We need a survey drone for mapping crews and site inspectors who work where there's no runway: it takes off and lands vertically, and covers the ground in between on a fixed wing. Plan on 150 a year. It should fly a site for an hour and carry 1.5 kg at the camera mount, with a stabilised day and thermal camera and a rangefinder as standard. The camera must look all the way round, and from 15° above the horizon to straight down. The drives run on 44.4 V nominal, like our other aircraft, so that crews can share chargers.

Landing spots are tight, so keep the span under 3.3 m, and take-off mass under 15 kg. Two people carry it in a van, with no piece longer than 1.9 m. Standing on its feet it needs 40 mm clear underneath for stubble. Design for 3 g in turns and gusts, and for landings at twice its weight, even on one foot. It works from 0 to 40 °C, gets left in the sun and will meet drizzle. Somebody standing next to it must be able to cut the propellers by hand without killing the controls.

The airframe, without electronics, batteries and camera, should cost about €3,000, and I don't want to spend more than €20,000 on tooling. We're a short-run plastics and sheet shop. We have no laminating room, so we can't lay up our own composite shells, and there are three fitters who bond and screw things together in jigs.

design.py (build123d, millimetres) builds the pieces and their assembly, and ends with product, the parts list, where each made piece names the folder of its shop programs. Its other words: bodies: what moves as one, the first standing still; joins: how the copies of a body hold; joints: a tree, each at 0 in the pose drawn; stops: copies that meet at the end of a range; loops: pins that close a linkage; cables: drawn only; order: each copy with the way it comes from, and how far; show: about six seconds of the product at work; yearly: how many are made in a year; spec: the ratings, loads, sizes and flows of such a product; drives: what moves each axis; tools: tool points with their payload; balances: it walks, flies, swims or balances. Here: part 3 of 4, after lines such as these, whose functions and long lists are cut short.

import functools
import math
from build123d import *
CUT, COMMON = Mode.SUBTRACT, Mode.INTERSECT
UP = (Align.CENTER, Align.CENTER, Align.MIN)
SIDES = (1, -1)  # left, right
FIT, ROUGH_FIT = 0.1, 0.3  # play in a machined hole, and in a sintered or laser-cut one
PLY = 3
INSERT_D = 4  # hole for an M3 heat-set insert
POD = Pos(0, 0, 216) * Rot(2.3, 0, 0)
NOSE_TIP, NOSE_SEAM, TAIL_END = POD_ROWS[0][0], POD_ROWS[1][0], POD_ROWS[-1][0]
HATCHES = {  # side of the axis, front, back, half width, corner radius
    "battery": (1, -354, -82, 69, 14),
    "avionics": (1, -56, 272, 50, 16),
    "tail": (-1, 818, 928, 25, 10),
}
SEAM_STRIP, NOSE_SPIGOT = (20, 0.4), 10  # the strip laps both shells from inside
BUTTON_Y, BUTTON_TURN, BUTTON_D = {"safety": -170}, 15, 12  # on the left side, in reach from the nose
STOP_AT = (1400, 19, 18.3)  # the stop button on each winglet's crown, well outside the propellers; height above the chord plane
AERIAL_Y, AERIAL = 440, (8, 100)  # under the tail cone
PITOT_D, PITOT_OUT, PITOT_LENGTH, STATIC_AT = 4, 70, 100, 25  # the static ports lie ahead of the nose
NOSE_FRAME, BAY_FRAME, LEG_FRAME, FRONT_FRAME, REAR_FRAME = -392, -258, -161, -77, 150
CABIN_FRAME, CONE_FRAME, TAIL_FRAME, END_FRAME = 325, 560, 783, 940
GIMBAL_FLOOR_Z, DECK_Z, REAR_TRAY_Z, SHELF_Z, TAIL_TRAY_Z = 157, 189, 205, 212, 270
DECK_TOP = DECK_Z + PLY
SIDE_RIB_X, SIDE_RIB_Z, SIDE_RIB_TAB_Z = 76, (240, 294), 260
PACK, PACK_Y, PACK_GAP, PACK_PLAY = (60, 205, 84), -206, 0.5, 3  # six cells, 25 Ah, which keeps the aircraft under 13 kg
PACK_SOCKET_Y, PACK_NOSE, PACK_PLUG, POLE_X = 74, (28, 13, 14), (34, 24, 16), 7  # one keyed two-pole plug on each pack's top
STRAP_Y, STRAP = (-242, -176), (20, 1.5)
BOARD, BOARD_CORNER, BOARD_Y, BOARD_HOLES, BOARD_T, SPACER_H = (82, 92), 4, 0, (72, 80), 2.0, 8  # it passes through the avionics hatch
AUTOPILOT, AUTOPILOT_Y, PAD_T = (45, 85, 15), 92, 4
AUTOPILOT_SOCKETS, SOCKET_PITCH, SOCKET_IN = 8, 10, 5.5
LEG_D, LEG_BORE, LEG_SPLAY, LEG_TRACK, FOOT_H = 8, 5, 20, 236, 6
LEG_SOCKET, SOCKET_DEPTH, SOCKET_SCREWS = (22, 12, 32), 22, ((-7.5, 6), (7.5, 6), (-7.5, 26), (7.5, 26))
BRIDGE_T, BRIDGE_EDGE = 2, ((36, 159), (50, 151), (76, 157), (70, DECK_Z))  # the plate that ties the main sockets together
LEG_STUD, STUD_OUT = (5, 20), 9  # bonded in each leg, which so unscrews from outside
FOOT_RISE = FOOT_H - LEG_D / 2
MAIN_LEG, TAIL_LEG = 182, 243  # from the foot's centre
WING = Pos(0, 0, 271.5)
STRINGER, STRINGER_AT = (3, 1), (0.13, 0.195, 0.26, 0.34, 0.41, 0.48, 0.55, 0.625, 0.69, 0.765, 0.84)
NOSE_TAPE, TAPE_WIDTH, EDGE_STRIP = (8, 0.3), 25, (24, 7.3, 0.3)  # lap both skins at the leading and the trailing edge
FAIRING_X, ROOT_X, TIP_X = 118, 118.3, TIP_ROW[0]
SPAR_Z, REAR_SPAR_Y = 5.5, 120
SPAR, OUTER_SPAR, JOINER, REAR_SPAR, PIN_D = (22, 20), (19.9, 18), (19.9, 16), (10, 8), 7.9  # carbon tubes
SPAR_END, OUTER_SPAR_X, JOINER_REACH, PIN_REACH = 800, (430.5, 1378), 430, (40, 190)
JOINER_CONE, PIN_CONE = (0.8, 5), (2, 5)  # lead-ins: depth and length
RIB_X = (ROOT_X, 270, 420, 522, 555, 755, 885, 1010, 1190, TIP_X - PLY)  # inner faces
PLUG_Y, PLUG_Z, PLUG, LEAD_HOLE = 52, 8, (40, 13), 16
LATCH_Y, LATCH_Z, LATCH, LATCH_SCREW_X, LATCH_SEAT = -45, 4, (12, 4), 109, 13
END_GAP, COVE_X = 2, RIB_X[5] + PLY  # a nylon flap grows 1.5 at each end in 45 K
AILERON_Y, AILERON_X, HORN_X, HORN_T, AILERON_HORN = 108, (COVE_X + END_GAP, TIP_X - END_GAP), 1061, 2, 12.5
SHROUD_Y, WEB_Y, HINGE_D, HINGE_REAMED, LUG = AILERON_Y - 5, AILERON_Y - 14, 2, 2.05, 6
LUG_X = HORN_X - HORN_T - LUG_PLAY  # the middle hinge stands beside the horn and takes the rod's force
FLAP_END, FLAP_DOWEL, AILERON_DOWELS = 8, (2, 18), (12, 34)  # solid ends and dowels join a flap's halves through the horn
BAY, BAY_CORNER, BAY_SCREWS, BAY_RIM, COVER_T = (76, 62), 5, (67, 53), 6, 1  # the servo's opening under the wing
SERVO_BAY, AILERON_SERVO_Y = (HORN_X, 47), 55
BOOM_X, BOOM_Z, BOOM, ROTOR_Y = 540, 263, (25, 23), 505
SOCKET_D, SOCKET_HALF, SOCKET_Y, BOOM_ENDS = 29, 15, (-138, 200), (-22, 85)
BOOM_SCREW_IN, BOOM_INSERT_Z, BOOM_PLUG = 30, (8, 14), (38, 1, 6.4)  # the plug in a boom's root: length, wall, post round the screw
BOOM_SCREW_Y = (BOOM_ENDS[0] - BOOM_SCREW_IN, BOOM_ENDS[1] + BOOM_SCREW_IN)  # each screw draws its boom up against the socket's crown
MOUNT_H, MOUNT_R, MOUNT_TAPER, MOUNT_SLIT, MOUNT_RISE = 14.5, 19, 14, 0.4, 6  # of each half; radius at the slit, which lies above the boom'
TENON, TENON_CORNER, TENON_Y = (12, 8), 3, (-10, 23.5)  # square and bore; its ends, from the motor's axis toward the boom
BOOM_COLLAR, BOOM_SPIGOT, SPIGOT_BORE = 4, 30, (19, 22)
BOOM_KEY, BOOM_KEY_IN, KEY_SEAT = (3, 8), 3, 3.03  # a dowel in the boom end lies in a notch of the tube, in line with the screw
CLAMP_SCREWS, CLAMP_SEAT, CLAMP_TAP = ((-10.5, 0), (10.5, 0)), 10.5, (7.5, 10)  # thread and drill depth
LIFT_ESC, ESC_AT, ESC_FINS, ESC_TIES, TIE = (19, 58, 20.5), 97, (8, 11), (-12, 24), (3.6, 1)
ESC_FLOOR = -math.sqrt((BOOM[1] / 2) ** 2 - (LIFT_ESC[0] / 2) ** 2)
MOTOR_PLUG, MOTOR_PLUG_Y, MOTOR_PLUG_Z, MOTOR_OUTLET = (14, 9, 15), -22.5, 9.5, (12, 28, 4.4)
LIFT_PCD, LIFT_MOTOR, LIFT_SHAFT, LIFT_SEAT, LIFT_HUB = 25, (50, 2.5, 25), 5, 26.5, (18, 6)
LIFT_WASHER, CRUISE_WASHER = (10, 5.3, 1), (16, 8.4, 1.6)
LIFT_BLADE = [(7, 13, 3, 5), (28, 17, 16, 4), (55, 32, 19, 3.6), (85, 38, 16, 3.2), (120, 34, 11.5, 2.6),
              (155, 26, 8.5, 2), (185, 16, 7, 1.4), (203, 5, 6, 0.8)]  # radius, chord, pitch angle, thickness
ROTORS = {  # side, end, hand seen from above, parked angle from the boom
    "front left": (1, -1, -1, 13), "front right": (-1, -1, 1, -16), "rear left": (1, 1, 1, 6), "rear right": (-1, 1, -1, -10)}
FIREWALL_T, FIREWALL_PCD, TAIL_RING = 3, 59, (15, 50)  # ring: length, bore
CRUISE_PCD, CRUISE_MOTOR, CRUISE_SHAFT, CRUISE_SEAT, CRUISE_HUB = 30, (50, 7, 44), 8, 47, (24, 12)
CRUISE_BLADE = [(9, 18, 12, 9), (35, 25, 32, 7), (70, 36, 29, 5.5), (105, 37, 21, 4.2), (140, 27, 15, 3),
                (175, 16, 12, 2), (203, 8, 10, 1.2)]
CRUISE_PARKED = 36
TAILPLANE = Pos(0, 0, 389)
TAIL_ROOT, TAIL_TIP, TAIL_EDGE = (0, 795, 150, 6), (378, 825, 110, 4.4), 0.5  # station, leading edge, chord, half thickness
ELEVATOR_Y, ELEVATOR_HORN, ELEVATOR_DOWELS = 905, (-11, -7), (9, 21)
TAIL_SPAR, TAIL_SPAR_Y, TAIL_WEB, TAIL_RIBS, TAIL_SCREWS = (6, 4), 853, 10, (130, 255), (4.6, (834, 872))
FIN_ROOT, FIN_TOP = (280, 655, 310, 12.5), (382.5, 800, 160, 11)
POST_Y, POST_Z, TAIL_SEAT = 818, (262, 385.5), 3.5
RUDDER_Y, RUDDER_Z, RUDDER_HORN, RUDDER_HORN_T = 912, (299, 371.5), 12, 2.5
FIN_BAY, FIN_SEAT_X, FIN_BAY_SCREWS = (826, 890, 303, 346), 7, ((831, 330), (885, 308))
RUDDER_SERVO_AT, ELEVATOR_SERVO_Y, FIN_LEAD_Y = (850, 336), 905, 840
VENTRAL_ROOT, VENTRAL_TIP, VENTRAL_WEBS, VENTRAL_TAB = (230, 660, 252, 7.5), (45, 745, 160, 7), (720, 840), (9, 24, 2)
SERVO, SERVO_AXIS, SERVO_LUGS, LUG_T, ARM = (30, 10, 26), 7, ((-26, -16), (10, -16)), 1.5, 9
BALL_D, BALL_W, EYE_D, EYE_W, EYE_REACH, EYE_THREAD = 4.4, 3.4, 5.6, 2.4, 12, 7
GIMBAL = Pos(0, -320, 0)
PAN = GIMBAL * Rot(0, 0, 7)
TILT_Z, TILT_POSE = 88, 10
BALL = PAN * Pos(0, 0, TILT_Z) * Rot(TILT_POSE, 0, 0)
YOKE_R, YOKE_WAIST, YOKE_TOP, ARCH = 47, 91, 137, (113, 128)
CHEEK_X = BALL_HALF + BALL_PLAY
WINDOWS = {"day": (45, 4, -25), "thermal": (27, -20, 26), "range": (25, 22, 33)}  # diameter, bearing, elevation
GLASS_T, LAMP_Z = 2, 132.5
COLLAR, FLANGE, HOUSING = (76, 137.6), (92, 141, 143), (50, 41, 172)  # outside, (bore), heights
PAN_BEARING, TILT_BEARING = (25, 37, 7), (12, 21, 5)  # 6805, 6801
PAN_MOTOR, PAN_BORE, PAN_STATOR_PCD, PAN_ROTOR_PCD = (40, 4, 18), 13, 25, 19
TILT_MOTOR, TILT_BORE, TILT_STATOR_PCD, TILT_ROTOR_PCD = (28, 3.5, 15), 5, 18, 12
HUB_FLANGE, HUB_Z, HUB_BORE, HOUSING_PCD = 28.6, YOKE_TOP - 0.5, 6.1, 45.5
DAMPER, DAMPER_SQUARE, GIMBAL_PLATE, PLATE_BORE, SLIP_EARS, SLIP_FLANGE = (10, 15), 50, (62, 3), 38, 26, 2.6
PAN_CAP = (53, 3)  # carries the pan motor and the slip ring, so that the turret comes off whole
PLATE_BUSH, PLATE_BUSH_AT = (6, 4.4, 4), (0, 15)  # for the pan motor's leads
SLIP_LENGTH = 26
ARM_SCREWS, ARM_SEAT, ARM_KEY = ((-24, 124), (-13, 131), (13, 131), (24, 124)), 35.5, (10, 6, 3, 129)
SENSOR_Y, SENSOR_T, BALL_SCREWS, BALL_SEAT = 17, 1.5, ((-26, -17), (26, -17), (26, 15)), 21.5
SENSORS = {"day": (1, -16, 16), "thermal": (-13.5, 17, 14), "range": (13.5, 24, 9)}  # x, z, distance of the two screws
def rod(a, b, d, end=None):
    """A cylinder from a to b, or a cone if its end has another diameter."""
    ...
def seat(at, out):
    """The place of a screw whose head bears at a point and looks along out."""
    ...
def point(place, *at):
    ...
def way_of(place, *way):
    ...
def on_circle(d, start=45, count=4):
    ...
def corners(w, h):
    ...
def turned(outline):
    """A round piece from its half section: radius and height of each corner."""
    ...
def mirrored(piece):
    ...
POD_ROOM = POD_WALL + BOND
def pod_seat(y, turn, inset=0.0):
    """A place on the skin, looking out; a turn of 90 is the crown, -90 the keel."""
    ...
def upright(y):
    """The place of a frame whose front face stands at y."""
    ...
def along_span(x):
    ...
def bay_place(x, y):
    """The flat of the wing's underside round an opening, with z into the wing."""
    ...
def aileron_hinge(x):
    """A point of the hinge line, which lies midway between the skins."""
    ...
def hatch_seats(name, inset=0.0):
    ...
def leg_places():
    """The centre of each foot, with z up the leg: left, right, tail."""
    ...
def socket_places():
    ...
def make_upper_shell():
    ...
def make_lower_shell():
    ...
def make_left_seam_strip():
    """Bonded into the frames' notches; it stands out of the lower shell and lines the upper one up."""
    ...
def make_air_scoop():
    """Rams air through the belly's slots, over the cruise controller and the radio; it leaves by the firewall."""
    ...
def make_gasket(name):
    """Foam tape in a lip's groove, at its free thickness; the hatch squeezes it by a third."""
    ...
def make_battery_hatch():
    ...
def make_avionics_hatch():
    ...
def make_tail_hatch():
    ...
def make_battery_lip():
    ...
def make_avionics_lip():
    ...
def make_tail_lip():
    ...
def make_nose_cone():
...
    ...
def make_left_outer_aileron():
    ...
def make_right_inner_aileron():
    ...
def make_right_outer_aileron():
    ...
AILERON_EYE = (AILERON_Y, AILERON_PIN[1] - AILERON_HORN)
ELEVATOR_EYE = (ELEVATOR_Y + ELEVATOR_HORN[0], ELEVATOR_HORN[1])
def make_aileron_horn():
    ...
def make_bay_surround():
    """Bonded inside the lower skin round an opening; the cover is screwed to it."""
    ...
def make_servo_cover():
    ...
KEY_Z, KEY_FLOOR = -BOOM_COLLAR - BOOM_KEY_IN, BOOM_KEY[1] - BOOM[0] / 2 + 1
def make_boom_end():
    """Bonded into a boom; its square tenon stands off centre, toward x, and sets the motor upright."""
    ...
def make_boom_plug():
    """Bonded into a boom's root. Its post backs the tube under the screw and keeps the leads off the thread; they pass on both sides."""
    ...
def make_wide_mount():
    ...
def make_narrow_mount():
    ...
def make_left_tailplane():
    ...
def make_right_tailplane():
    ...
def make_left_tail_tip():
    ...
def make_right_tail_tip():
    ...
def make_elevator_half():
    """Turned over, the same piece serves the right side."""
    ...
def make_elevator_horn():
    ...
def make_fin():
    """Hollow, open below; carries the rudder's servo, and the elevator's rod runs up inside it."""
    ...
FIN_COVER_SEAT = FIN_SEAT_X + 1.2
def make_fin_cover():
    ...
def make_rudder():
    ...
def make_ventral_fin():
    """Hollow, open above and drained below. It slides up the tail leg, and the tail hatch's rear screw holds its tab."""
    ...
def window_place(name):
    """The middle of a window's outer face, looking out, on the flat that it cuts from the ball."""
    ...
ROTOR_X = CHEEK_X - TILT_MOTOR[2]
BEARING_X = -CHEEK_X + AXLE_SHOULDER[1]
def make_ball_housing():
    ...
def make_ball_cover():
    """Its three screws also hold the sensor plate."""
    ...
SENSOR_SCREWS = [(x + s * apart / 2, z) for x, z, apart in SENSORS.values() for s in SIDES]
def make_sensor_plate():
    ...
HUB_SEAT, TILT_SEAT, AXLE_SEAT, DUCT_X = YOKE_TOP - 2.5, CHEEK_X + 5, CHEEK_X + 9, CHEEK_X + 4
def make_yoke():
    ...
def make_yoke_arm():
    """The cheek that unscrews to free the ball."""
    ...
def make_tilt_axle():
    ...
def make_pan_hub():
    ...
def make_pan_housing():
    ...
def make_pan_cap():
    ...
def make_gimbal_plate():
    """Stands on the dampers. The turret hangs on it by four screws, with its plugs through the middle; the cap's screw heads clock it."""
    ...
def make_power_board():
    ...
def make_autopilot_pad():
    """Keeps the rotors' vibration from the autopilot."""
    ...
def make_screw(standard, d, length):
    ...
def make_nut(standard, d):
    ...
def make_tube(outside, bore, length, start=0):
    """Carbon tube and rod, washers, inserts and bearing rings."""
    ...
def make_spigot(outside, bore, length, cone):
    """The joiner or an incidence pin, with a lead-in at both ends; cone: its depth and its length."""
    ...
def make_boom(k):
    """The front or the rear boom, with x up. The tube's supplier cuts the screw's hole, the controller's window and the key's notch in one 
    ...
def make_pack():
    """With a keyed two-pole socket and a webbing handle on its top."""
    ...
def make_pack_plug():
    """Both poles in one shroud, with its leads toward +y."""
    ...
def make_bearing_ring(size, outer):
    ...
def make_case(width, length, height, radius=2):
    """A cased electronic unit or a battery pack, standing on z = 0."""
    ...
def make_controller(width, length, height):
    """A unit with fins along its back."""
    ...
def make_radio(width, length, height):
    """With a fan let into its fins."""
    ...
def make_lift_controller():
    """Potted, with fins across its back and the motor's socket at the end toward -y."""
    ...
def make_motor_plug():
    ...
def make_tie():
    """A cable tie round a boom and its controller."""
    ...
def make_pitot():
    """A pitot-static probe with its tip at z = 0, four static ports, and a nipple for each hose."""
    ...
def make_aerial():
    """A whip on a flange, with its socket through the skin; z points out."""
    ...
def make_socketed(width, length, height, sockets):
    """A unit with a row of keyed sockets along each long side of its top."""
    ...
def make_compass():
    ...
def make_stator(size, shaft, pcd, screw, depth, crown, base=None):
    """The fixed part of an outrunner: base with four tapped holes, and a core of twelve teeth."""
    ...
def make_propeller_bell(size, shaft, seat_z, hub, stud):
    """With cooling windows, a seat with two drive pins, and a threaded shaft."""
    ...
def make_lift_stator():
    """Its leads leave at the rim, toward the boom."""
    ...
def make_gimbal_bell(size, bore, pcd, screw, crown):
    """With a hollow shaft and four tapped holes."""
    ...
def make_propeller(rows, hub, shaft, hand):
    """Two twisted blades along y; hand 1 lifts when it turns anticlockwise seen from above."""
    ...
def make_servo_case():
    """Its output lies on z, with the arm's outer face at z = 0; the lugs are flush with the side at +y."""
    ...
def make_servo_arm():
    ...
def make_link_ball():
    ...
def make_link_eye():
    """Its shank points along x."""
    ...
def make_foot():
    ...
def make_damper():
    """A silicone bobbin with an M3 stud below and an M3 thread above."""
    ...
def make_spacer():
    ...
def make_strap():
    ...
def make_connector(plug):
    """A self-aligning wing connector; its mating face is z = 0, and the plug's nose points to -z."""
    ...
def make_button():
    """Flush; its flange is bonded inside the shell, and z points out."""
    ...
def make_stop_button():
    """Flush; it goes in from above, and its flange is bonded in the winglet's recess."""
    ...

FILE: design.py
def make_slip_stator():
    with BuildPart() as capsule:
        with BuildSketch():
            Circle(8)
            SlotCenterToCenter(SLIP_EARS, 6)
            with Locations(on_circle(SLIP_EARS, 0, 2)):
                Circle(1.1, mode=CUT)
        extrude(amount=SLIP_FLANGE)
        add(rod((0, 0, 0), (0, 0, -18), 12.4))
        add([rod((0, 0, -18), (0, 0, -8), 6.1), rod((0, 0, -10.1), (0, 0, -7.8), 8.4)], mode=CUT)
    return capsule.part


def make_slip_rotor():
    return turned([(0, -SLIP_LENGTH), (3, -SLIP_LENGTH), (3, -10), (4, -10), (4, -8), (0, -8)])


def make_sensor(name):
    """A camera or rangefinder, with its back on z = 0 and two M2 threads there."""
    body, lens = {"day": ((26, 27), (26, 39)), "thermal": ((21, 25), (16, 39)), "range": ((14, 8), (15, 37))}[name]
    with BuildPart() as sensor:
        with BuildSketch():
            RectangleRounded(body[0], body[0], 3)
        extrude(amount=body[1])
        add(rod((0, 0, 1), (0, 0, lens[1]), lens[0] - 0.5))
        add(rod((0, 0, lens[1] - 1.5), (0, 0, lens[1]), lens[0] - 4), mode=CUT)
        with Locations(on_circle(SENSORS[name][2], 0, 2)):
            Cylinder(1, 5, align=UP, mode=CUT)
    return sensor.part


# ======== Places

def span(side, a, b, y=0, z=0):
    """The place of a tube or plate that reaches from station a to b of a wing."""
    return along_span(a if side > 0 else -b).location * Pos(y, z)


COVER_TOP = WING_ROOM + 0.05
SERVO_ON_COVER = Plane((-HORN_T / 2, AILERON_SERVO_Y - SERVO_BAY[1], SERVO[1] / 2), x_dir=(0, 1, 0), z_dir=(-1, 0, 0)).location
BAYS = [WING * bay_place(s * SERVO_BAY[0], SERVO_BAY[1]) * Pos(0, 0, COVER_TOP) for s in SIDES]


def servo_places():
    return {
        "left aileron": BAYS[0] * SERVO_ON_COVER,
        "right aileron": BAYS[1] * SERVO_ON_COVER,
        "elevator": Plane((HORN_T / 2, ELEVATOR_SERVO_Y, TAIL_TRAY_Z - SERVO[1] / 2), x_dir=(0, 1, 0), z_dir=(1, 0, 0)).location,
        "rudder": Plane((FIN_SEAT_X - SERVO[1] / 2, *RUDDER_SERVO_AT), x_dir=(0, -1, 0), z_dir=(0, 0, 1)).location,
    }


SERVOS = servo_places()
ARM_ANGLES = {"left aileron": 90, "right aileron": 90, "elevator": math.degrees(math.atan2(ELEVATOR_HORN[1], ELEVATOR_HORN[0])), "rudder": 90}
ARMS = {name: place * Rot(0, 0, ARM_ANGLES[name]) for name, place in SERVOS.items()}
HORN_EYES = {
    "left aileron": point(WING, HORN_X - HORN_T / 2, *AILERON_EYE),
    "right aileron": point(WING, -HORN_X - HORN_T / 2, *AILERON_EYE),
    "elevator": point(TAILPLANE, HORN_T / 2, *ELEVATOR_EYE),
    "rudder": Vector(RUDDER_HORN, RUDDER_Y, RUDDER_SERVO_AT[1]),
}
ROD_LENGTHS = {"aileron": 42, "elevator": 110, "rudder": 50}


def link_ends(name):
    """Where the two balls of a rod are screwed on, the servo's end first, each with x toward the other."""
    a, b = point(ARMS[name], ARM, 0, 0), HORN_EYES[name]
    return [Plane(p, x_dir=q - p, z_dir=way_of(ARMS[name], 0, 0, 1)).location for p, q in ((a, b), (b, a))]


def rod_place(name):
    a, b = (point(end, 0, 0, BALL_W / 2) for end in link_ends(name))
    return seat((a + b) / 2, b - a) * Pos(0, 0, ROD_LENGTHS[name.split()[-1]] / 2)


FLIP = Rot(180, 0, 0)
LINK_ENDS = [end for name in SERVOS for end in link_ends(name)]
LUG_SEATS = [place * seat((x, SERVO[1] / 2, z), (0, 1, 0)) for place in SERVOS.values() for x, z in SERVO_LUGS]
LUG_GRIPS = (COVER_T, COVER_T, PLY, FIN_COVER_SEAT - FIN_SEAT_X)
MOUNTS = [Pos(s * BOOM_X, e * ROTOR_Y, BOOM_Z + MOUNT_RISE) * Rot(0, 0, 90 + 90 * e) for s, e, *_ in ROTORS.values()]
CLAMPS = [mount * Rot(0, 90 - 90 * s, 0) for mount, (s, *_) in zip(MOUNTS, ROTORS.values())]  # the right mounts stand wide side down
LIFT_BASES = [mount * Pos(0, 0, MOUNT_H) for mount in MOUNTS]
LIFT_BELLS = [base * Rot(0, 0, rotor[3]) for base, rotor in zip(LIFT_BASES, ROTORS.values())]
BOOM_LENGTHS = [ROTOR_Y - TENON_Y[1] - BOOM_COLLAR - abs(end) for end in BOOM_ENDS]
BOOMS = [Plane((s * BOOM_X, end, BOOM_Z), x_dir=(0, 0, 1), z_dir=(0, end, 0)).location for end in BOOM_ENDS for s in SIDES]
TENONS = [mount * Plane((0, TENON_Y[1], -MOUNT_RISE), x_dir=(0, 0, 1), z_dir=(0, -1, 0)).location for mount in MOUNTS]
CONTROLLERS = [mount * Pos(0, ESC_AT, ESC_FLOOR - MOUNT_RISE) for mount in MOUNTS]
CRUISE_BASE = CRUISE * Pos(0, 0, FIREWALL_T)
CRUISE_BELL = CRUISE_BASE * Rot(0, 0, 90 + CRUISE_PARKED)
PAN_TOP = GIMBAL * Pos(0, 0, HOUSING[2])
CAP_TOP = PAN_TOP * Pos(0, 0, PAN_CAP[1])
DAMPERS = [GIMBAL * Pos(x, y, GIMBAL_FLOOR_Z + PLY) for x, y in corners(DAMPER_SQUARE, DAMPER_SQUARE)]
TILT_AXIS = PAN * Pos(0, 0, TILT_Z)
SENSOR_BACK = BALL * Plane.XZ.offset(-SENSOR_Y - SENSOR_T).location
SPACERS = [Pos(x, BOARD_Y + y, DECK_TOP) for x, y in corners(*BOARD_HOLES)]
BOARD_AT = Pos(0, BOARD_Y, DECK_TOP + SPACER_H)
PACKS = [Pos(s * (PACK[0] + PACK_GAP) / 2, PACK_Y, DECK_TOP) for s in SIDES]
PACK_PLUGS = [at * Pos(0, PACK_SOCKET_Y, PACK[2]) for at in PACKS]
BUTTONS = {name: POD * pod_seat(y, BUTTON_TURN, POD_ROOM + 0.25) for name, y in BUTTON_Y.items()}
STOP_BUTTONS = [WING * Pos(s * STOP_AT[0], STOP_AT[1], STOP_AT[2]) for s in SIDES]
AERIAL_AT, PITOT = POD * pod_seat(AERIAL_Y, -90, -0.05), POD * seat((0, NOSE_TIP - PITOT_OUT, 0), (0, 1, 0))
HATCH_SEATS = [POD * at for name in HATCHES for at in hatch_seats(name)]  # the last also holds the ventral fin
UNITS = {  # size and place of the avionics
    "Autopilot": (AUTOPILOT, Pos(0, AUTOPILOT_Y, DECK_TOP + PAD_T)),
    "Receiver": ((22, 40, 9), Pos(-50, AUTOPILOT_Y, DECK_TOP)),
    "Power module": ((22, 30, 14), Pos(59, -45, DECK_TOP)),
    "Main switch": ((26, 60, 16), Pos(59, 20, DECK_TOP)),
    "Servo regulator": ((26, 45, 14), Pos(-58, 0, DECK_TOP)),
    "Cruise controller": ((40, 80, 18), Pos(-22, 255, REAR_TRAY_Z + PLY)),
    "Radio": ((28, 55, 18), Pos(30, 280, REAR_TRAY_Z + PLY)),
    "Gimbal controller": ((40, 40, 9), seat((47, NOSE_FRAME + PLY, 222), (0, 1, 0))),
    "Airspeed sensor": ((18, 18, 10), seat((-44, NOSE_FRAME + PLY, 222), (0, 1, 0))),
    "Inertial sensor": ((16, 14, 4), SENSOR_BACK * Pos(-8, -2, 0) * FLIP),
}
COMPASS = Pos(0, NOSE_FRAME - 36, SHELF_Z + PLY)
AILERON_PIN_X = (COVE_X - PLY - 2, TIP_X + 4)
TAIL_REACH = TAIL_TIP[0] + 5

# Sleeves and spars are bonded with the joiner and the pins in them, in one jig for fuselage and wings, which sets their distance.
TUBES = {  # carbon: outside, bore, length
    "Main sleeve": (*SPAR, 2 * FAIRING_X), "Rear sleeve": (*REAR_SPAR, 2 * FAIRING_X), "Joiner": (*JOINER, 2 * JOINER_REACH),
    "Inner spar": (*SPAR, SPAR_END - ROOT_X), "Outer spar": (*OUTER_SPAR, OUTER_SPAR_X[1] - OUTER_SPAR_X[0]),
    "Rear spar": (*REAR_SPAR, RIB_X[3] + PLY - ROOT_X), "Incidence pin": (PIN_D, 0, PIN_REACH[1] - PIN_REACH[0]),
    "Aileron pin": (HINGE_D, 0, AILERON_PIN_X[1] - AILERON_PIN_X[0]), "Elevator pin": (HINGE_D, 0, 2 * TAIL_REACH),
    "Rudder pin": (HINGE_D, 0, RUDDER_Z[1] - RUDDER_Z[0] + 11), "Tail spar": (*TAIL_SPAR, 2 * TAIL_REACH + 12),
    "Flap dowel": (FLAP_DOWEL[0], 0, FLAP_DOWEL[1]), "Fin post": (LEG_D, LEG_BORE, POST_Z[1] - POST_Z[0]),
    "Main leg": (LEG_D, LEG_BORE, MAIN_LEG - FOOT_RISE), "Tail leg": (LEG_D, LEG_BORE, TAIL_LEG - FOOT_RISE),
}


def unit(name, maker=make_case, *more):
    return UNITS[name][1] * maker(*UNITS[name][0], *more)


def hinge_pin_place(side):
    a, b = (aileron_hinge(side * x) for x in AILERON_PIN_X)
    return WING * seat(a, b - a)


if __name__ == "__main__":
    ribs = [rib(k) for k in range(len(RIB_X))]
    rib_places = [[WING * span(s, x, x + PLY) for s in SIDES] for x in RIB_X]
    side_rib, pack_stop, leg_socket, foot = make_side_rib(), make_pack_stop(), make_leg_socket(), make_foot()
    web, latch, aileron_horn, surround = make_aileron_web(), make_wing_latch(), make_aileron_horn(), make_bay_surround()
    servo_cover, elevator_half, hinge_lug = make_servo_cover(), make_elevator_half(), make_hinge_lug()
    stringers = {name: [at * strip for s in SIDES for at in stringer_places(name, s)] for name in STRINGERS for strip in [make_stringer(name)]}
    edge_strips = {name: [edge_strip_place(name, s) * strip for s in SIDES] for name in EDGE_STRIPS for strip in [make_edge_strip(name)]}
    boom_end, wide_mount, narrow_mount = make_boom_end(), make_wide_mount(), make_narrow_mount()
    lift_stator, motor_plug, tie, boom_plug = make_lift_stator(), make_motor_plug(), make_tie(), make_boom_plug()
    lift_bell = make_propeller_bell(LIFT_MOTOR, LIFT_SHAFT, LIFT_SEAT, LIFT_HUB, 8)
    propellers = {hand: make_propeller(LIFT_BLADE, LIFT_HUB, LIFT_SHAFT, hand) for hand in SIDES}
    hands = [(bell_at * Pos(0, 0, LIFT_SEAT), rotor[2]) for bell_at, rotor in zip(LIFT_BELLS, ROTORS.values())]
    servo_case, servo_arm, link_ball, link_eye = make_servo_case(), make_servo_arm(), make_link_ball(), make_link_eye()
    tubes = {name: make_tube(*size, FOOT_RISE if name.endswith("leg") else 0) for name, size in TUBES.items()}
    tubes.update({name: make_spigot(*TUBES[name], cone) for name, cone in (("Joiner", JOINER_CONE), ("Incidence pin", PIN_CONE))})
    front_boom, rear_boom, pack_plug = make_boom(0), make_boom(1), make_pack_plug()
    button, stop_button = make_button(), make_stop_button()
    short_insert, insert = make_tube(INSERT_D, 3, 4, -4), make_tube(INSERT_D, 3, 6, -6)
    pack, strap, spacer, damper, controller = make_pack(), make_strap(), make_spacer(), make_damper(), make_lift_controller()
    plug, socket = make_connector(True), make_connector(False)
    rods = {name: make_tube(2, 0, length, -length) for name, length in ROD_LENGTHS.items()}
    m2_nut, m3_nut, m5_nut = make_nut("ISO4032", 2), make_nut("ISO4032", 3), make_nut("ISO7040", 5)
    pan_screw, link_screw, horn_screw = (make_screw("ISO7045", 2, length) for length in (5, 6, 8))
    short_tapper, tapper = make_screw("TAPPING", 2.2, 6.5), make_screw("TAPPING", 2.2, 9.5)
    button_screw, small_button_screw = make_screw("ISO7380", 3, 6), make_screw("ISO7380", 2.5, 6)
    tail_screws = [(s * TAIL_SCREWS[0], y) for s in SIDES for y in TAIL_SCREWS[1]]
    socket_seats = [seat((x, y, z), (0, out, 0)) for k, y, out in ((0, LEG_FRAME, -1), (1, LEG_FRAME, -1), (2, TAIL_FRAME + PLY, 1)) for x, z in socket_screws(k)]
    dowels = [WING * along_span(s * HORN_X).location * Pos(y, z) for s in SIDES for y, z in AILERON_DOWEL_AT]
    dowels += [TAILPLANE * along_span(0).location * Pos(y, z) for y, z in ELEVATOR_DOWEL_AT]
    connector_at = lambda x, out: WING * Plane((x, PLUG_Y, PLUG_Z), x_dir=(0, 1, 0), z_dir=(out, 0, 0)).location

    assembly = Compound(children=[
        POD * make_lower_shell(),  # Lower shell-1
        POD * make_upper_shell(),  # Upper shell-1
        POD * make_nose_cone(),  # Nose cone-1
        PITOT * make_pitot(),  # Pitot tube-1
        POD * make_left_seam_strip(),  # Left seam strip-1
        POD * mirrored(make_left_seam_strip()),  # Right seam strip-1
        POD * make_air_scoop(),  # Air scoop-1
        POD * make_battery_hatch(),  # Battery hatch-1
        POD * make_avionics_hatch(),  # Avionics hatch-1
        POD * make_tail_hatch(),  # Tail hatch-1
        POD * make_battery_lip(),  # Battery lip-1
        POD * make_avionics_lip(),  # Avionics lip-1
        POD * make_tail_lip(),  # Tail lip-1
        *[POD * at * short_insert for name in HATCHES for at in hatch_seats(name, POD_ROOM + 0.3)],  # Hatch insert
        *[at * button_screw for at in HATCH_SEATS[:-1]],  # Hatch screw
        POD * make_gasket("battery"),  # Battery gasket-1
        POD * make_gasket("avionics"),  # Avionics gasket-1
        upright(NOSE_FRAME) * make_nose_frame(),  # Nose frame-1
        upright(BAY_FRAME) * make_bay_frame(),  # Bay frame-1
        upright(LEG_FRAME) * make_leg_frame(),  # Leg frame-1
        upright(FRONT_FRAME) * make_front_frame(),  # Front frame-1
        upright(REAR_FRAME) * make_rear_frame(),  # Rear frame-1
        upright(CABIN_FRAME) * make_cabin_frame(),  # Cabin frame-1
        upright(CONE_FRAME) * make_cone_frame(),  # Cone frame-1
        upright(TAIL_FRAME) * make_tail_frame(),  # Tail frame-1
        upright(END_FRAME) * make_end_frame(),  # End frame-1
        Pos(0, 0, GIMBAL_FLOOR_Z) * make_gimbal_floor(),  # Gimbal floor-1
        Pos(0, 0, DECK_Z) * make_battery_tray(),  # Battery tray-1
        Pos(0, 0, DECK_Z) * make_centre_tray(),  # Centre tray-1
        Pos(0, 0, REAR_TRAY_Z) * make_rear_tray(),  # Rear tray-1
        Pos(0, 0, SHELF_Z) * make_compass_shelf(),  # Compass shelf-1
        Pos(0, 0, TAIL_TRAY_Z) * make_tail_tray(),  # Tail tray-1
        *[at * pack_stop for at in PACK_STOPS],  # Pack stop
        *[span(s, SIDE_RIB_X, SIDE_RIB_X + PLY) * side_rib for s in SIDES],  # Side rib
        WING * span(1, -FAIRING_X, FAIRING_X, 0, SPAR_Z) * tubes["Main sleeve"],  # Main sleeve-1
        WING * span(1, -FAIRING_X, FAIRING_X, REAR_SPAR_Y, SPAR_Z) * tubes["Rear sleeve"],  # Rear sleeve-1
        WING * span(1, -JOINER_REACH, JOINER_REACH, 0, SPAR_Z) * tubes["Joiner"],  # Joiner-1
        WING * make_left_fairing(),  # Left fairing-1
        WING * make_right_fairing(),  # Right fairing-1
        *[connector_at(s * FAIRING_X, -s) * socket for s in SIDES],  # Wing socket
        *[WING * Pos(s * LATCH_SCREW_X, LATCH_Y, LATCH_SEAT) * make_screw("ISO4762", 4, 10) for s in SIDES],  # Latch screw
        *[at * leg_socket for at in socket_places()],  # Leg socket
        Plane.XZ.offset(-LEG_FRAME - PLY - BRIDGE_T).location * make_leg_bridge(),  # Leg bridge-1
        *[at * make_screw("ISO7380", 3, 16) for at in socket_seats[:8]],  # Socket screw
        *[at * make_screw("ISO7380", 3, 12) for at in socket_seats[8:]],  # Tail socket screw
        *[at * tubes["Main leg"] for at in leg_places()[:2]],  # Main leg
        leg_places()[2] * tubes["Tail leg"],  # Tail leg-1
        *[at * foot for at in leg_places()],  # Foot
        *[at * Pos(0, 0, SOCKET_DEPTH + STUD_OUT) * make_tube(LEG_STUD[0] - FIT, 0, LEG_STUD[1], -LEG_STUD[1]) for at in socket_places()],  # Leg stud

        *[at * pack for at in PACKS],  # Battery
        *[at * pack_plug for at in PACK_PLUGS],  # Battery plug
        *[Pos(0, y, DECK_Z) * strap for y in STRAP_Y],  # Strap
        BOARD_AT * make_power_board(),  # Power board-1
        *[at * spacer for at in SPACERS],  # Spacer
        *[at * Pos(0, 0, -PLY) * FLIP * button_screw for at in SPACERS],  # Spacer screw
        *[at * Pos(0, 0, SPACER_H + BOARD_T) * button_screw for at in SPACERS],  # Board screw
        Pos(0, AUTOPILOT_Y, DECK_TOP) * make_autopilot_pad(),  # Autopilot pad-1
        unit("Autopilot", make_socketed, AUTOPILOT_SOCKETS),  # Autopilot-1
        unit("Receiver"),  # Receiver-1
        unit("Power module"),  # Power module-1
        unit("Main switch"),  # Main switch-1
        unit("Servo regulator", make_controller),  # Servo regulator-1
        unit("Cruise controller", make_controller),  # Cruise controller-1
        unit("Radio", make_radio),  # Radio-1
        AERIAL_AT * make_aerial(),  # Aerial-1
        unit("Gimbal controller", make_socketed, 3),  # Gimbal controller-1
        unit("Airspeed sensor"),  # Airspeed sensor-1
        COMPASS * make_compass(),  # Compass-1
        *[at * stop_button for at in STOP_BUTTONS],  # Stop button
        BUTTONS["safety"] * button,  # Safety button-1

        WING * make_left_upper_skin(),  # Left upper skin-1
        WING * make_left_inner_skin(),  # Left inner skin-1
        WING * make_left_outer_skin(),  # Left outer skin-1
        WING * make_right_upper_skin(),  # Right upper skin-1
        WING * make_right_inner_skin(),  # Right inner skin-1
        WING * make_right_outer_skin(),  # Right outer skin-1
        *stringers["Upper stringer"],  # Upper stringer
        *stringers["Upper rear stringer"],  # Upper rear stringer
        *stringers["Inner stringer"],  # Inner stringer
        *stringers["Outer stringer"],  # Outer stringer
        *stringers["Middle stringer"],  # Middle stringer
        *stringers["Tip stringer"],  # Tip stringer
        *stringers["Outer rear stringer"],  # Outer rear stringer
        *edge_strips["Inner edge strip"],  # Inner edge strip
        *edge_strips["Outer edge strip"],  # Outer edge strip
        WING * make_nose_tape("inner"),  # Left inner tape-1
        WING * make_nose_tape("outer"),  # Left outer tape-1
        WING * mirrored(make_nose_tape("inner")),  # Right inner tape-1
        WING * mirrored(make_nose_tape("outer")),  # Right outer tape-1
        WING * make_left_winglet(),  # Left winglet-1
        WING * make_right_winglet(),  # Right winglet-1
        WING * make_left_boom_socket(),  # Left boom socket-1
        WING * make_right_boom_socket(),  # Right boom socket-1
        *[at * ribs[0] for at in rib_places[0]],  # Root rib
        *[at * ribs[1] for at in rib_places[1]],  # Inner rib
        *[at * ribs[2] for at in rib_places[2]],  # Bay rib
        *[at * ribs[3] for at in rib_places[3]],  # Inner boom rib
        *[at * ribs[4] for at in rib_places[4]],  # Outer boom rib
        *[at * ribs[5] for at in rib_places[5]],  # Aileron rib
        *[at * ribs[6] for at in rib_places[6]],  # Middle rib
        *[at * ribs[7] for at in rib_places[7]],  # Servo rib
        *[at * ribs[8] for at in rib_places[8]],  # Outer rib
        *[at * ribs[9] for at in rib_places[9]],  # Tip rib
        *[WING * span(s, ROOT_X, SPAR_END, 0, SPAR_Z) * tubes["Inner spar"] for s in SIDES],  # Inner spar
        *[WING * span(s, *OUTER_SPAR_X, 0, SPAR_Z) * tubes["Outer spar"] for s in SIDES],  # Outer spar
        *[WING * span(s, ROOT_X, RIB_X[3] + PLY, REAR_SPAR_Y, SPAR_Z) * tubes["Rear spar"] for s in SIDES],  # Rear spar
        *[WING * span(s, *PIN_REACH, REAR_SPAR_Y, SPAR_Z) * tubes["Incidence pin"] for s in SIDES],  # Incidence pin
        *[WING * Plane((0, WEB_Y + (s > 0) * PLY, 0), x_dir=(s, 0, 0), z_dir=(0, -s, 0)).location * web for s in SIDES],  # Aileron web
        *[WING * span(s, LUG_X - HORN_T / 2, LUG_X + HORN_T / 2) * hinge_lug for s in SIDES],  # Hinge lug
        *[WING * Pos(s * LATCH_SCREW_X, LATCH_Y, LATCH_Z) * Rot(0, 0, 90 - 90 * s) * latch for s in SIDES],  # Wing latch
        *[connector_at(s * ROOT_X, s) * plug for s in SIDES],  # Wing plug
        *[at * surround for at in BAYS],  # Bay surround
        *[at * Pos(0, 0, -COVER_T) * servo_cover for at in BAYS],  # Servo cover
        *[at * Pos(x, y, -COVER_T) * FLIP * short_tapper for at in BAYS for x, y in corners(*BAY_SCREWS)],  # Cover screw
        WING * make_left_inner_aileron(),  # Left inner aileron-1
        WING * make_left_outer_aileron(),  # Left outer aileron-1
        WING * make_right_inner_aileron(),  # Right inner aileron-1
        WING * make_right_outer_aileron(),  # Right outer aileron-1
        *[WING * span(s, HORN_X - HORN_T / 2, HORN_X + HORN_T / 2) * aileron_horn for s in SIDES],  # Aileron horn
        *[hinge_pin_place(s) * tubes["Aileron pin"] for s in SIDES],  # Aileron pin
        *[at * Pos(0, 0, -FLAP_DOWEL[1] / 2) * tubes["Flap dowel"] for at in dowels],  # Flap dowel

        *[at * front_boom for at in BOOMS[:2]],  # Front boom
        *[at * rear_boom for at in BOOMS[2:]],  # Rear boom
        *[at * boom_plug for at in BOOMS],  # Boom plug
        *[WING * Pos(s * BOOM_X, y, BOOM_INSERT_Z[1]) * insert for y in BOOM_SCREW_Y for s in SIDES],  # Boom insert
        *[Pos(s * BOOM_X, y, BOOM_Z - BOOM[0] / 2) * FLIP * make_screw("ISO7380", 3, 35) for y in BOOM_SCREW_Y for s in SIDES],  # Boom screw
        *[at * boom_end for at in TENONS],  # Boom end
        *[at * seat((-BOOM[0] / 2, 0, KEY_Z), (1, 0, 0)) * make_tube(BOOM_KEY[0], 0, BOOM_KEY[1]) for at in TENONS],  # Boom key
        *[at * controller for at in CONTROLLERS],  # Lift controller
        *[at * Pos(0, y, -ESC_FLOOR) * tie for at in CONTROLLERS for y in ESC_TIES],  # Controller tie
        *[at * Pos(0, MOTOR_PLUG_Y, MOTOR_PLUG_Z) * motor_plug for at in CONTROLLERS],  # Motor plug
        *[at * wide_mount for at in CLAMPS],  # Wide mount
        *[at * narrow_mount for at in CLAMPS],  # Narrow mount
        *[at * Pos(x, y, -CLAMP_SEAT) * FLIP * make_screw("ISO4762", 3, 16) for at in CLAMPS for x, y in CLAMP_SCREWS],  # Clamp screw
        *[at * Pos(x, y, -MOUNT_H) * FLIP * make_screw("ISO7380", 3, 35) for at in MOUNTS for x, y in on_circle(LIFT_PCD)],  # Lift motor screw
        *[at * lift_stator for at in LIFT_BASES],  # Lift stator
        *[at * lift_bell for at in LIFT_BELLS],  # Lift rotor
        *[at * propellers[hand] for at, hand in hands if hand > 0],  # Anticlockwise propeller
        *[at * propellers[hand] for at, hand in hands if hand < 0],  # Clockwise propeller
        *[at * Pos(0, 0, LIFT_HUB[1]) * make_tube(*LIFT_WASHER) for at, _ in hands],  # Propeller washer
        *[at * Pos(0, 0, LIFT_HUB[1] + LIFT_WASHER[2]) * m5_nut for at, _ in hands],  # Propeller nut

        POD * make_tail_ring(),  # Tail ring-1
        *[CRUISE * Pos(x, y) * insert for x, y in on_circle(FIREWALL_PCD)],  # Ring insert
        CRUISE * make_firewall(),  # Firewall-1
        *[CRUISE_BASE * Pos(x, y) * make_screw("ISO4762", 3, 8) for x, y in on_circle(FIREWALL_PCD)],  # Firewall screw
        *[CRUISE * Pos(x, y) * FLIP * make_screw("ISO4762", 4, 8) for x, y in on_circle(CRUISE_PCD)],  # Cruise motor screw
        CRUISE_BASE * make_stator(CRUISE_MOTOR, CRUISE_SHAFT, CRUISE_PCD, 4, 6.5, 3, 38),  # Cruise stator-1
        CRUISE_BELL * make_propeller_bell(CRUISE_MOTOR, CRUISE_SHAFT, CRUISE_SEAT, CRUISE_HUB, 13),  # Cruise rotor-1
        CRUISE_BELL * Pos(0, 0, CRUISE_SEAT + CRUISE_HUB[1]) * Rot(0, 180, 0) * make_propeller(CRUISE_BLADE, CRUISE_HUB, CRUISE_SHAFT, 1),  # Pusher propeller-1
        CRUISE_BELL * Pos(0, 0, CRUISE_SEAT + CRUISE_HUB[1]) * make_tube(*CRUISE_WASHER),  # Pusher washer-1
        CRUISE_BELL * Pos(0, 0, CRUISE_SEAT + CRUISE_HUB[1] + CRUISE_WASHER[2]) * make_nut("ISO7040", 8),  # Pusher nut-1

        Location() * make_ventral_fin(),  # Ventral fin-1
        HATCH_SEATS[-1] * Pos(0, 0, VENTRAL_TAB[2] + 0.03) * make_screw("ISO7380", 3, 8),  # Ventral screw-1
        Location() * make_fin(),  # Fin-1
        Pos(0, POST_Y, POST_Z[0]) * tubes["Fin post"],  # Fin post-1
        Location() * make_fin_cover(),  # Fin cover-1
        *[seat((FIN_COVER_SEAT, y, z), (1, 0, 0)) * short_tapper for y, z in FIN_BAY_SCREWS],  # Fin cover screw
        Location() * make_rudder(),  # Rudder-1
        Pos(0, RUDDER_Y, RUDDER_Z[0] - 5) * tubes["Rudder pin"],  # Rudder pin-1
        *[Pos(x, y, FIN_TOP[0]) * insert for x, y in tail_screws],  # Fin insert
        *[TAILPLANE * Pos(x, y, TAIL_SEAT) * make_screw("ISO7380", 3, 16) for x, y in tail_screws],  # Tailplane screw
        TAILPLANE * make_left_tailplane(),  # Left tailplane-1
        TAILPLANE * make_right_tailplane(),  # Right tailplane-1
        TAILPLANE * make_left_tail_tip(),  # Left tail tip-1
        TAILPLANE * make_right_tail_tip(),  # Right tail tip-1
        TAILPLANE * span(1, -TAIL_REACH - 6, 0, TAIL_SPAR_Y) * tubes["Tail spar"],  # Tail spar-1
        TAILPLANE * span(1, -TAIL_REACH, 0, ELEVATOR_Y) * tubes["Elevator pin"],  # Elevator pin-1
        *[TAILPLANE * Rot(0, 90 - 90 * s, 0) * elevator_half for s in SIDES],  # Elevator half
        TAILPLANE * along_span(-HORN_T / 2).location * make_elevator_horn(),  # Elevator horn-1

        *[at * servo_case for at in SERVOS.values()],  # Servo
        *[at * servo_arm for at in ARMS.values()],  # Servo arm
        *[at * Pos(0, 0, LUG_GRIPS[k // 2]) * pan_screw for k, at in enumerate(LUG_SEATS) if k // 2 != 2],  # Servo screw
        *[at * Pos(0, 0, -LUG_T) * FLIP * m2_nut for k, at in enumerate(LUG_SEATS) if k // 2 != 2],  # Servo nut
        *[at * Pos(0, 0, -LUG_T) * FLIP * link_screw for at in LUG_SEATS[4:6]],  # Tray screw
        *[at * Pos(0, 0, PLY) * m2_nut for at in LUG_SEATS[4:6]],  # Tray nut
        *[at * link_ball for at in LINK_ENDS],  # Link ball
        *[at * Pos(0, 0, BALL_W / 2) * link_eye for at in LINK_ENDS],  # Link eye
        *[at * Pos(0, 0, BALL_W) * link_screw for at in LINK_ENDS[:-1]],  # Link screw
        LINK_ENDS[-1] * Pos(0, 0, BALL_W) * horn_screw,  # Horn screw-1
        LINK_ENDS[-1] * Pos(0, 0, -RUDDER_HORN_T) * FLIP * m2_nut,  # Horn nut-1
        *[rod_place(name) * rods["aileron"] for name in ("left aileron", "right aileron")],  # Aileron rod
        rod_place("elevator") * rods["elevator"],  # Elevator rod-1
        rod_place("rudder") * rods["rudder"],  # Rudder rod-1

        *[at * damper for at in DAMPERS],  # Damper
        *[at * Pos(0, 0, -PLY) * FLIP * m3_nut for at in DAMPERS],  # Damper nut
        *[at * Pos(0, 0, DAMPER[1] + GIMBAL_PLATE[1]) * button_screw for at in DAMPERS],  # Damper screw
        CAP_TOP * make_gimbal_plate(),  # Gimbal plate-1
        *[CAP_TOP * Pos(x, y, GIMBAL_PLATE[1]) * make_screw("ISO7380", 2.5, 12) for x, y in on_circle(HOUSING_PCD)],  # Turret screw
        PAN_TOP * make_pan_cap(),  # Pan cap-1
        PAN_TOP * Pos(*PLATE_BUSH_AT) * make_tube(*PLATE_BUSH),  # Plate bush-1
        GIMBAL * make_pan_housing(),  # Pan housing-1
        *[CAP_TOP * Pos(x, y) * make_screw("ISO7380", 2.5, 8) for x, y in on_circle(HOUSING_PCD, 0)],  # Housing screw
        PAN_TOP * FLIP * make_stator(PAN_MOTOR, PAN_BORE + 2, PAN_STATOR_PCD, 2.5, 5, 7),  # Pan stator-1
        PAN * Pos(0, 0, HOUSING[2]) * FLIP * make_gimbal_bell(PAN_MOTOR, PAN_BORE, PAN_ROTOR_PCD, 2.5, 7),  # Pan rotor-1
        *[CAP_TOP * Pos(x, y) * small_button_screw for x, y in on_circle(PAN_STATOR_PCD)],  # Pan stator screw
        CAP_TOP * make_slip_stator(),  # Slip ring-1
        CAP_TOP * make_slip_rotor(),  # Slip ring rotor-1
        *[CAP_TOP * Pos(x, y, SLIP_FLANGE) * pan_screw for x, y in on_circle(SLIP_EARS, 0, 2)],  # Slip ring screw
        GIMBAL * Pos(0, 0, FLANGE[1]) * make_bearing_ring(PAN_BEARING, True),  # Pan bearing outer-1
        GIMBAL * Pos(0, 0, FLANGE[1]) * make_bearing_ring(PAN_BEARING, False),  # Pan bearing inner-1
        PAN * make_pan_hub(),  # Pan hub-1
        PAN * make_yoke(),  # Yoke-1
        PAN * make_yoke_arm(),  # Yoke arm-1
        PAN * seat((0, -YOKE_R, LAMP_Z), (0, 1, 0)) * make_tube(4, 0, 5),  # Status lamp-1
        *[PAN * Pos(x, y, HUB_SEAT) * FLIP * make_screw("ISO4762", 2.5, 25) for x, y in on_circle(PAN_ROTOR_PCD)],  # Hub screw
        *[PAN * seat((-ARM_SEAT, y, z), (-1, 0, 0)) * tapper for y, z in ARM_SCREWS],  # Arm screw
        TILT_AXIS * along_span(-CHEEK_X).location * make_tilt_axle(),  # Tilt axle-1
        TILT_AXIS * seat((-AXLE_SEAT, 0, 0), (-1, 0, 0)) * make_screw("ISO7380", 3, 8),  # Axle screw-1
        BALL * along_span(BEARING_X).location * make_bearing_ring(TILT_BEARING, True),  # Tilt bearing outer-1
        BALL * along_span(BEARING_X).location * make_bearing_ring(TILT_BEARING, False),  # Tilt bearing inner-1
        TILT_AXIS * along_span(CHEEK_X).location * FLIP * make_stator(TILT_MOTOR, TILT_BORE + 2, TILT_STATOR_PCD, 2, 3.5, 5),  # Tilt stator-1
        BALL * along_span(CHEEK_X).location * FLIP * make_gimbal_bell(TILT_MOTOR, TILT_BORE, TILT_ROTOR_PCD, 2, 5),  # Tilt rotor-1
        *[TILT_AXIS * seat((TILT_SEAT, y, z), (1, 0, 0)) * make_screw("ISO4762", 2, 8) for y, z in on_circle(TILT_STATOR_PCD)],  # Tilt stator screw

        *[BALL * seat((ROTOR_X - 2, y, z), (-1, 0, 0)) * pan_screw for y, z in on_circle(TILT_ROTOR_PCD)],  # Tilt rotor screw
        BALL * make_ball_housing(),  # Ball housing-1
        BALL * make_ball_cover(),  # Ball cover-1
        *[BALL * seat((x, BALL_SEAT, z), (0, 1, 0)) * tapper for x, z in BALL_SCREWS],  # Ball screw
        SENSOR_BACK * make_sensor_plate(),  # Sensor plate-1
        *[SENSOR_BACK * Pos(x, z) * FLIP * pan_screw for x, z in SENSOR_SCREWS],  # Sensor screw
        SENSOR_BACK * Pos(*SENSORS["day"][:2], SENSOR_T) * make_sensor("day"),  # Day camera-1
        SENSOR_BACK * Pos(*SENSORS["thermal"][:2], SENSOR_T) * make_sensor("thermal"),  # Thermal camera-1
        SENSOR_BACK * Pos(*SENSORS["range"][:2], SENSOR_T) * make_sensor("range"),  # Rangefinder-1
        unit("Inertial sensor"),  # Inertial sensor-1
        BALL * window_place("day") * make_tube(WINDOWS["day"][0], 0, GLASS_T, -GLASS_T),  # Day window-1
        BALL * window_place("thermal") * make_tube(WINDOWS["thermal"][0], 0, GLASS_T, -GLASS_T),  # Thermal window-1
        BALL * window_place("range") * make_tube(WINDOWS["range"][0], 0, GLASS_T, -GLASS_T),  # Range window-1
    ])


# ======== The product

IVORY, GREY, DARK, CARBON = "#f4f2dc paint", "#8e8e94 paint", "#3a3a3e paint", "#0c0c0e plastic"
CARBON_GRAMS, GLASS_GRAMS, BALSA_GRAMS = 0.00155, 0.0018, 0.00016  # a cubic millimetre
WINGS = ("Left", "Right")
RIBS = ("Root rib", "Inner rib", "Bay rib", "Inner boom rib", "Outer boom rib", "Aileron rib", "Middle rib", "Servo rib", "Outer rib", "Tip rib")
FRAMES = ("Nose frame", "Bay frame", "Leg frame", "Front frame", "Rear frame", "Cabin frame", "Cone frame", "Tail frame", "End frame")
TRAYS = ("Gimbal floor", "Battery tray", "Centre tray", "Rear tray", "Compass shelf", "Tail tray")
LIDS = ("Battery", "Avionics", "Tail")


def copies(name, *numbers):
    return [f"{name}-{k}" for k in numbers]


def run(name, first, count):
    return copies(name, *range(first, first + count))


def ones(*names):
    return [f"{name}-1" for name in names]


def made(material, finish, *names):
    return {name: {"folder": name.lower().replace(" ", "_"), "material": material, "finish": finish} for name in names}


def handed(*names):
    return [f"{wing} {name}" for wing in WINGS for name in names]


def standard(size, *names, **more):
    return {name: {"bought": size, **more} for name in names}


def bought(name, what, grams, finish, material, **more):
    return {name: {"bought": what, "grams": grams, "finish": finish, "material": material, **more}}


def carbon(outside, bore, length, more=""):
    what = f"carbon fibre tube {outside:g} x {bore} x {length:.0f}" if bore else f"carbon fibre rod {outside:g} x {length:.0f}"
    what += ", centreless ground to h9" if outside % 1 else ""
    return {"bought": what + more, "grams": round(CARBON_GRAMS * math.pi / 4 * (outside ** 2 - bore ** 2) * length, 1), "finish": CARBON, "material": "carbon fibre"}


def strip(name, what, section, length, grams_per_mm3, finish, material, **more):
    """Cut to length from stock."""
    return bought(name, f"{what} {section[0]} x {section[1]} x {length:.0f}", round(grams_per_mm3 * section[0] * section[1] * length, 1), finish, material, **more)


def merged(pieces):
    return {name: piece for each in pieces for name, piece in each.items()}


def thread(d, start, end, male=False):
    pitch = {2: 0.4, 2.5: 0.45, 3: 0.5, 4: 0.7, 5: 0.8, 8: 1.25}[d]
    return {"male": male, "d": d, "pitch": pitch, "from": list(start), "to": list(end)}


def tapped(d, places, start, end):
    return [thread(d, (x, y, start), (x, y, end)) for x, y in places]


def stud(d, start, end):
    return [thread(d, (0, 0, start), (0, 0, end), True)]


LIFT_NAME = "brushless outrunner motor 4512, 50 x 25, 260 rpm/V, 44.4 V, 1250 W peak"
CRUISE_NAME = "brushless outrunner motor 50 x 44, 230 rpm/V, 44.4 V, 1600 W peak"
PAN_NAME = "hollow-shaft brushless gimbal motor 3506 with magnetic encoder, 12 V 1.5 A"
TILT_NAME = "hollow-shaft brushless gimbal motor 2208 with magnetic encoder, 12 V 1 A"
SERVO_NAME = "sealed wing servo 30 x 10 x 29, metal gears 300:1, 6 V, 0.7 N m, with 9 mm arm"
SLIP_NAME = "capsule slip ring 12.4, 18 wires 2 A, rated for 100 Mbit Ethernet"
LINK_NAME, PLUG_NAME = "ball link M2", "keyed wing connector, 2 x 70 A and 8 signal pins"
PIECES = {
    **made("PC", IVORY, "Lower shell", "Upper shell", *(f"{lid} hatch" for lid in LIDS), *handed("upper skin", "inner skin", "outer skin")),
    **made("PA12", IVORY, "Nose cone", "Air scoop", "Ventral fin", "Fin", "Fin cover", "Rudder", "Elevator half",
           *handed("fairing", "winglet", "boom socket", "inner aileron", "outer aileron", "tailplane", "tail tip")),
    **made("PA12", "white plastic", *(f"{lid} lip" for lid in LIDS), "Tail ring", "Bay surround", "Pack stop", "Boom plug"),
    **made("PA12", GREY, "Yoke", "Yoke arm", "Ball housing", "Ball cover"),
    **made("plywood", "plywood", *FRAMES, *TRAYS, *RIBS, "Side rib"), **made("plywood", IVORY, "Aileron web"),
    **made("aluminium 6061-T6", "aluminium", "Leg socket", "Leg bridge", "Wing latch", "Hinge lug", "Aileron horn", "Elevator horn", "Firewall",
           "Gimbal plate", "Pan cap", "Sensor plate", "Pan hub", "Tilt axle"),
    **made("aluminium 5052-H32", IVORY, "Servo cover"),
    **made("aluminium 6061-T6", "#3a3a3e anodised", "Wide mount", "Pan housing"),
    **made("aluminium 6061-T6", "#b87a70 anodised", "Narrow mount"), **made("aluminium 6061-T6", "#0c0c0e anodised", "Boom end"),
    **made("foam", "dark grey foam", "Autopilot pad"),
    **made("FR4", "green", "Power board"),
    **{name: carbon(*size, ", with coned ends" if name in ("Joiner", "Incidence pin") else "") for name, size in TUBES.items()},
    **{f"{end} boom": carbon(*BOOM, length, ", cross-drilled, with a window and a notch") for end, length in zip(("Front", "Rear"), BOOM_LENGTHS)},
    **merged(strip(name, "pultruded carbon strip", STRINGER, strip_length(*row[2:]), CARBON_GRAMS, CARBON, "carbon fibre") for name, row in STRINGERS.items()),
    **merged(strip(name, "balsa trailing-edge stock", EDGE_STRIP, strip_length(*ends), BALSA_GRAMS / 2, "spruce", "balsa") for name, ends in EDGE_STRIPS.items()),
    **merged(strip(f"{wing} {part} tape", "glass tape in epoxy", (TAPE_WIDTH, NOSE_TAPE[1]), tip - root, GLASS_GRAMS, "#d8dcc8 plastic", "glass fibre")
             for wing in WINGS for part, (root, tip) in WING_PARTS.items()),
    **merged(strip(name, "glass-epoxy strip", SEAM_STRIP, TAIL_END - NOSE_SEAM, GLASS_GRAMS, "#d8dcc8 plastic", "glass fibre") for name in handed("seam strip")),
    **merged(bought(f"{lid} gasket", "self-adhesive EPDM foam tape 3 x 1.5", 0.6, "dark grey foam", "foam") for lid in LIDS[:2]),
    **bought("Controller tie", "cable tie 3.6 x 140, heat-stabilised", 0.6, "black plastic", "PA6"),
    **bought("Plate bush", "silicone cable bush 6 x 4.4 x 4", 0.1, "black rubber", "silicone"),
    **bought("Foot", "rubber end plug for 8 x 5 tube", 0.6, "black rubber", "rubber"),
    **bought("Pitot tube", "pitot-static probe 4 x 100", 6, "aluminium", "aluminium"),
    **bought("Battery", "lithium-ion battery pack 6S 22.2 V 25 Ah, 125 A, 250 A peak, with handle, protection board and thermistor", 2315, "#2c4f8f plastic", "PVC"),
    **bought("Battery plug", "keyed two-pole battery plug, 120 A, 250 A peak", 18, "#d8b020 plastic", "PA6"),
    **bought("Strap", "hook-and-loop battery strap 20 x 500", 12, "black fabric", "fabric"),
    **bought("Spacer", "hexagon spacer M3 x 8, female both ends", 0.5, "aluminium", "aluminium", threads=tapped(3, [(0, 0)], 0, SPACER_H)),
    **bought("Autopilot", "autopilot with inertial sensors and barometer, 5 V 2 W", 75, DARK, "aluminium"),
    **bought("Receiver", "radio control receiver with inside aerials, 5 V 0.5 W", 12, "black plastic", "ABS"),
    **bought("Power module", "Hall current sensor module with 200 A fuse and two fused taps, 60 V", 35, "#b03028 plastic", "PBT-GF30"),
    **bought("Main switch", "solid-state main switch with soft start and latching input, 60 V 200 A", 55, DARK, "aluminium"),
    **bought("Servo regulator", "switching servo regulator 12S in, 6 V 10 A, 20 A peak", 35, DARK, "aluminium"),
    **bought("Cruise controller", "sealed brushless motor controller 12S 115 A", 110, DARK, "aluminium"),
    **bought("Lift controller", "potted brushless motor controller 12S 60 A with heat sink", 42, "#141416 anodised", "aluminium"),
    **bought("Motor plug", "keyed, latching three-pole motor plug 30 A, 60 A peak", 3, "black plastic", "PA6"),
    **bought("Radio", "sealed Ethernet telemetry and video radio with heat sink, waterproof fan and SMA socket, 12 V 6 W", 60, "aluminium", "aluminium"),
    **bought("Aerial", "flanged dipole aerial 2.4 GHz, 8 x 100", 10, "black plastic", "ABS"),
    **bought("Gimbal controller", "two-axis brushless gimbal controller, 12 V 3 A", 20, "black plastic", "ABS"),
    **bought("Airspeed sensor", "differential pressure sensor, 5 V", 5, "black plastic", "ABS"),
    **bought("Inertial sensor", "inertial sensor module, 5 V", 2, "green plastic", "FR4"),
    **bought("Compass", "satellite receiver with compass, 5 V 1 W", 36, "black plastic", "ABS"),
    **bought("Stop button", "sealed flush push button 12 mm, 60 V", 4, "#c0281e plastic", "PA6"),
    **bought("Safety button", "safety push button with lamp and buzzer, 5 V", 4, "white plastic", "PA6"),
    **bought("Wing socket", PLUG_NAME, 12, "black plastic", "PA6"), **bought("Wing plug", PLUG_NAME, 12, "black plastic", "PA6"),
    **bought("Lift stator", LIFT_NAME, 105, DARK, "aluminium", threads=tapped(3, on_circle(LIFT_PCD), 0, 7.5)),
    **bought("Lift rotor", LIFT_NAME, 65, "#7d7d80 anodised", "aluminium", threads=stud(LIFT_SHAFT, LIFT_SEAT + LIFT_HUB[1] + 8, LIFT_SEAT + LIFT_HUB[1] - 2)),
    **bought("Cruise stator", CRUISE_NAME, 230, DARK, "aluminium", threads=tapped(4, on_circle(CRUISE_PCD), 0, 6.5)),
    **bought("Cruise rotor", CRUISE_NAME, 150, "#7d7d80 anodised", "aluminium", threads=stud(CRUISE_SHAFT, CRUISE_SEAT + CRUISE_HUB[1] + 13, CRUISE_SEAT + CRUISE_HUB[1] - 2)),
    **bought("Anticlockwise propeller", "carbon propeller 16 x 5.4 inch, anticlockwise", 26, "#4a4a4c plastic", "carbon fibre"),
    **bought("Clockwise propeller", "carbon propeller 16 x 5.4 inch, clockwise", 26, "#4a4a4c plastic", "carbon fibre"),
    **bought("Pusher propeller", "carbon pusher propeller 16 x 10 inch", 48, "#1c1c1c plastic", "carbon fibre"),
    **bought("Servo", SERVO_NAME, 21, DARK, "aluminium"),
    **bought("Servo arm", SERVO_NAME, 2, "aluminium", "aluminium", threads=tapped(2, [(ARM, 0)], 0, -2)),
    **bought("Link ball", LINK_NAME, 0.3, "brass", "brass"),
    **bought("Link eye", LINK_NAME, 0.3, "black plastic", "PA6", threads=[thread(2, (EYE_REACH, 0, 0), (EYE_REACH - EYE_THREAD, 0, 0))]),
    **bought("Damper", "silicone vibration damper 10 x 15, M3 stud and M3 thread", 3, "#30507c rubber", "silicone",
             threads=stud(3, -8, 0) + tapped(3, [(0, 0)], DAMPER[1], DAMPER[1] - 5)),
    **bought("Pan stator", PAN_NAME, 46, DARK, "aluminium", threads=tapped(2.5, on_circle(PAN_STATOR_PCD), 0, 5)),
    **bought("Pan rotor", PAN_NAME, 34, DARK, "aluminium", threads=tapped(2.5, on_circle(PAN_ROTOR_PCD), PAN_MOTOR[2], PAN_MOTOR[2] - 6.5)),
    **bought("Tilt stator", TILT_NAME, 23, DARK, "aluminium", threads=tapped(2, on_circle(TILT_STATOR_PCD), 0, 3.5)),
    **bought("Tilt rotor", TILT_NAME, 16, DARK, "aluminium", threads=tapped(2, on_circle(TILT_ROTOR_PCD), TILT_MOTOR[2], TILT_MOTOR[2] - 4.5)),
    **bought("Slip ring", SLIP_NAME, 6, "black plastic", "PBT-GF30"), **bought("Slip ring rotor", SLIP_NAME, 2, "black plastic", "PBT-GF30"),
    **bought("Status lamp", "LED lamp 4 mm, 5 V 0.05 W", 0.3, "#303034 plastic", "PC"),
    **bought("Day camera", "zoom network camera with video encoder, inputs for a thermal core and a rangefinder, 12 V 4 W", 60, "black plastic", "aluminium",
             threads=tapped(2, on_circle(SENSORS["day"][2], 0, 2), 0, 5)),
    **bought("Thermal camera", "thermal camera core 640 x 512, 5 V 1 W", 30, DARK, "aluminium", threads=tapped(2, on_circle(SENSORS["thermal"][2], 0, 2), 0, 5)),
    **bought("Rangefinder", "laser rangefinder module, 5 V 1 W", 14, DARK, "aluminium", threads=tapped(2, on_circle(SENSORS["range"][2], 0, 2), 0, 5)),
    **bought("Day window", "coated glass window 45 x 2", 8, "#c8ccb6 plastic", "glass"),
    **bought("Thermal window", "germanium window 27 x 2", 6, "#38383c plastic", "germanium"),
    **bought("Range window", "infrared filter glass 25 x 2", 2.5, "#303036 plastic", "glass"),
    **standard("BEARING 6805", "Pan bearing outer", "Pan bearing inner"), **standard("BEARING 6801", "Tilt bearing outer", "Tilt bearing inner"),
    **standard("INSERT M3x4", "Hatch insert"), **standard("INSERT M3x6", "Ring insert", "Fin insert", "Boom insert"),
    **standard("ISO7380 M3x6", "Hatch screw", finish=IVORY), **standard("ISO7380 M3x6", "Spacer screw", "Board screw", "Damper screw"),
    **standard("ISO7380 M3x8", "Axle screw"), **standard("ISO7380 M3x8", "Ventral screw", finish=IVORY), **standard("ISO2338 3x8", "Boom key"),
    **standard("ISO7380 M3x12", "Tail socket screw"), **standard("ISO7380 M3x16", "Socket screw", "Tailplane screw"),
    **standard("ISO7380 M2.5x6", "Pan stator screw"), **standard("ISO7380 M2.5x8", "Housing screw"), **standard("ISO7380 M2.5x12", "Turret screw"),
    **standard("ISO4762 M2x8", "Tilt stator screw"),
    **standard("ISO7380 M3x35", "Lift motor screw", "Boom screw"), **standard("ISO4762 M3x16", "Clamp screw"),
    **standard("ISO4762 M2.5x25", "Hub screw"), **standard("ISO4762 M3x8", "Firewall screw"),
    **standard("ISO4762 M4x8", "Cruise motor screw"), **standard("ISO4762 M4x10", "Latch screw"),
    **standard("ISO7045 M2x5", "Servo screw", "Tilt rotor screw", "Sensor screw", "Slip ring screw"),
    **standard("ISO7045 M2x6", "Link screw", "Tray screw"), **standard("ISO7045 M2x8", "Horn screw"),
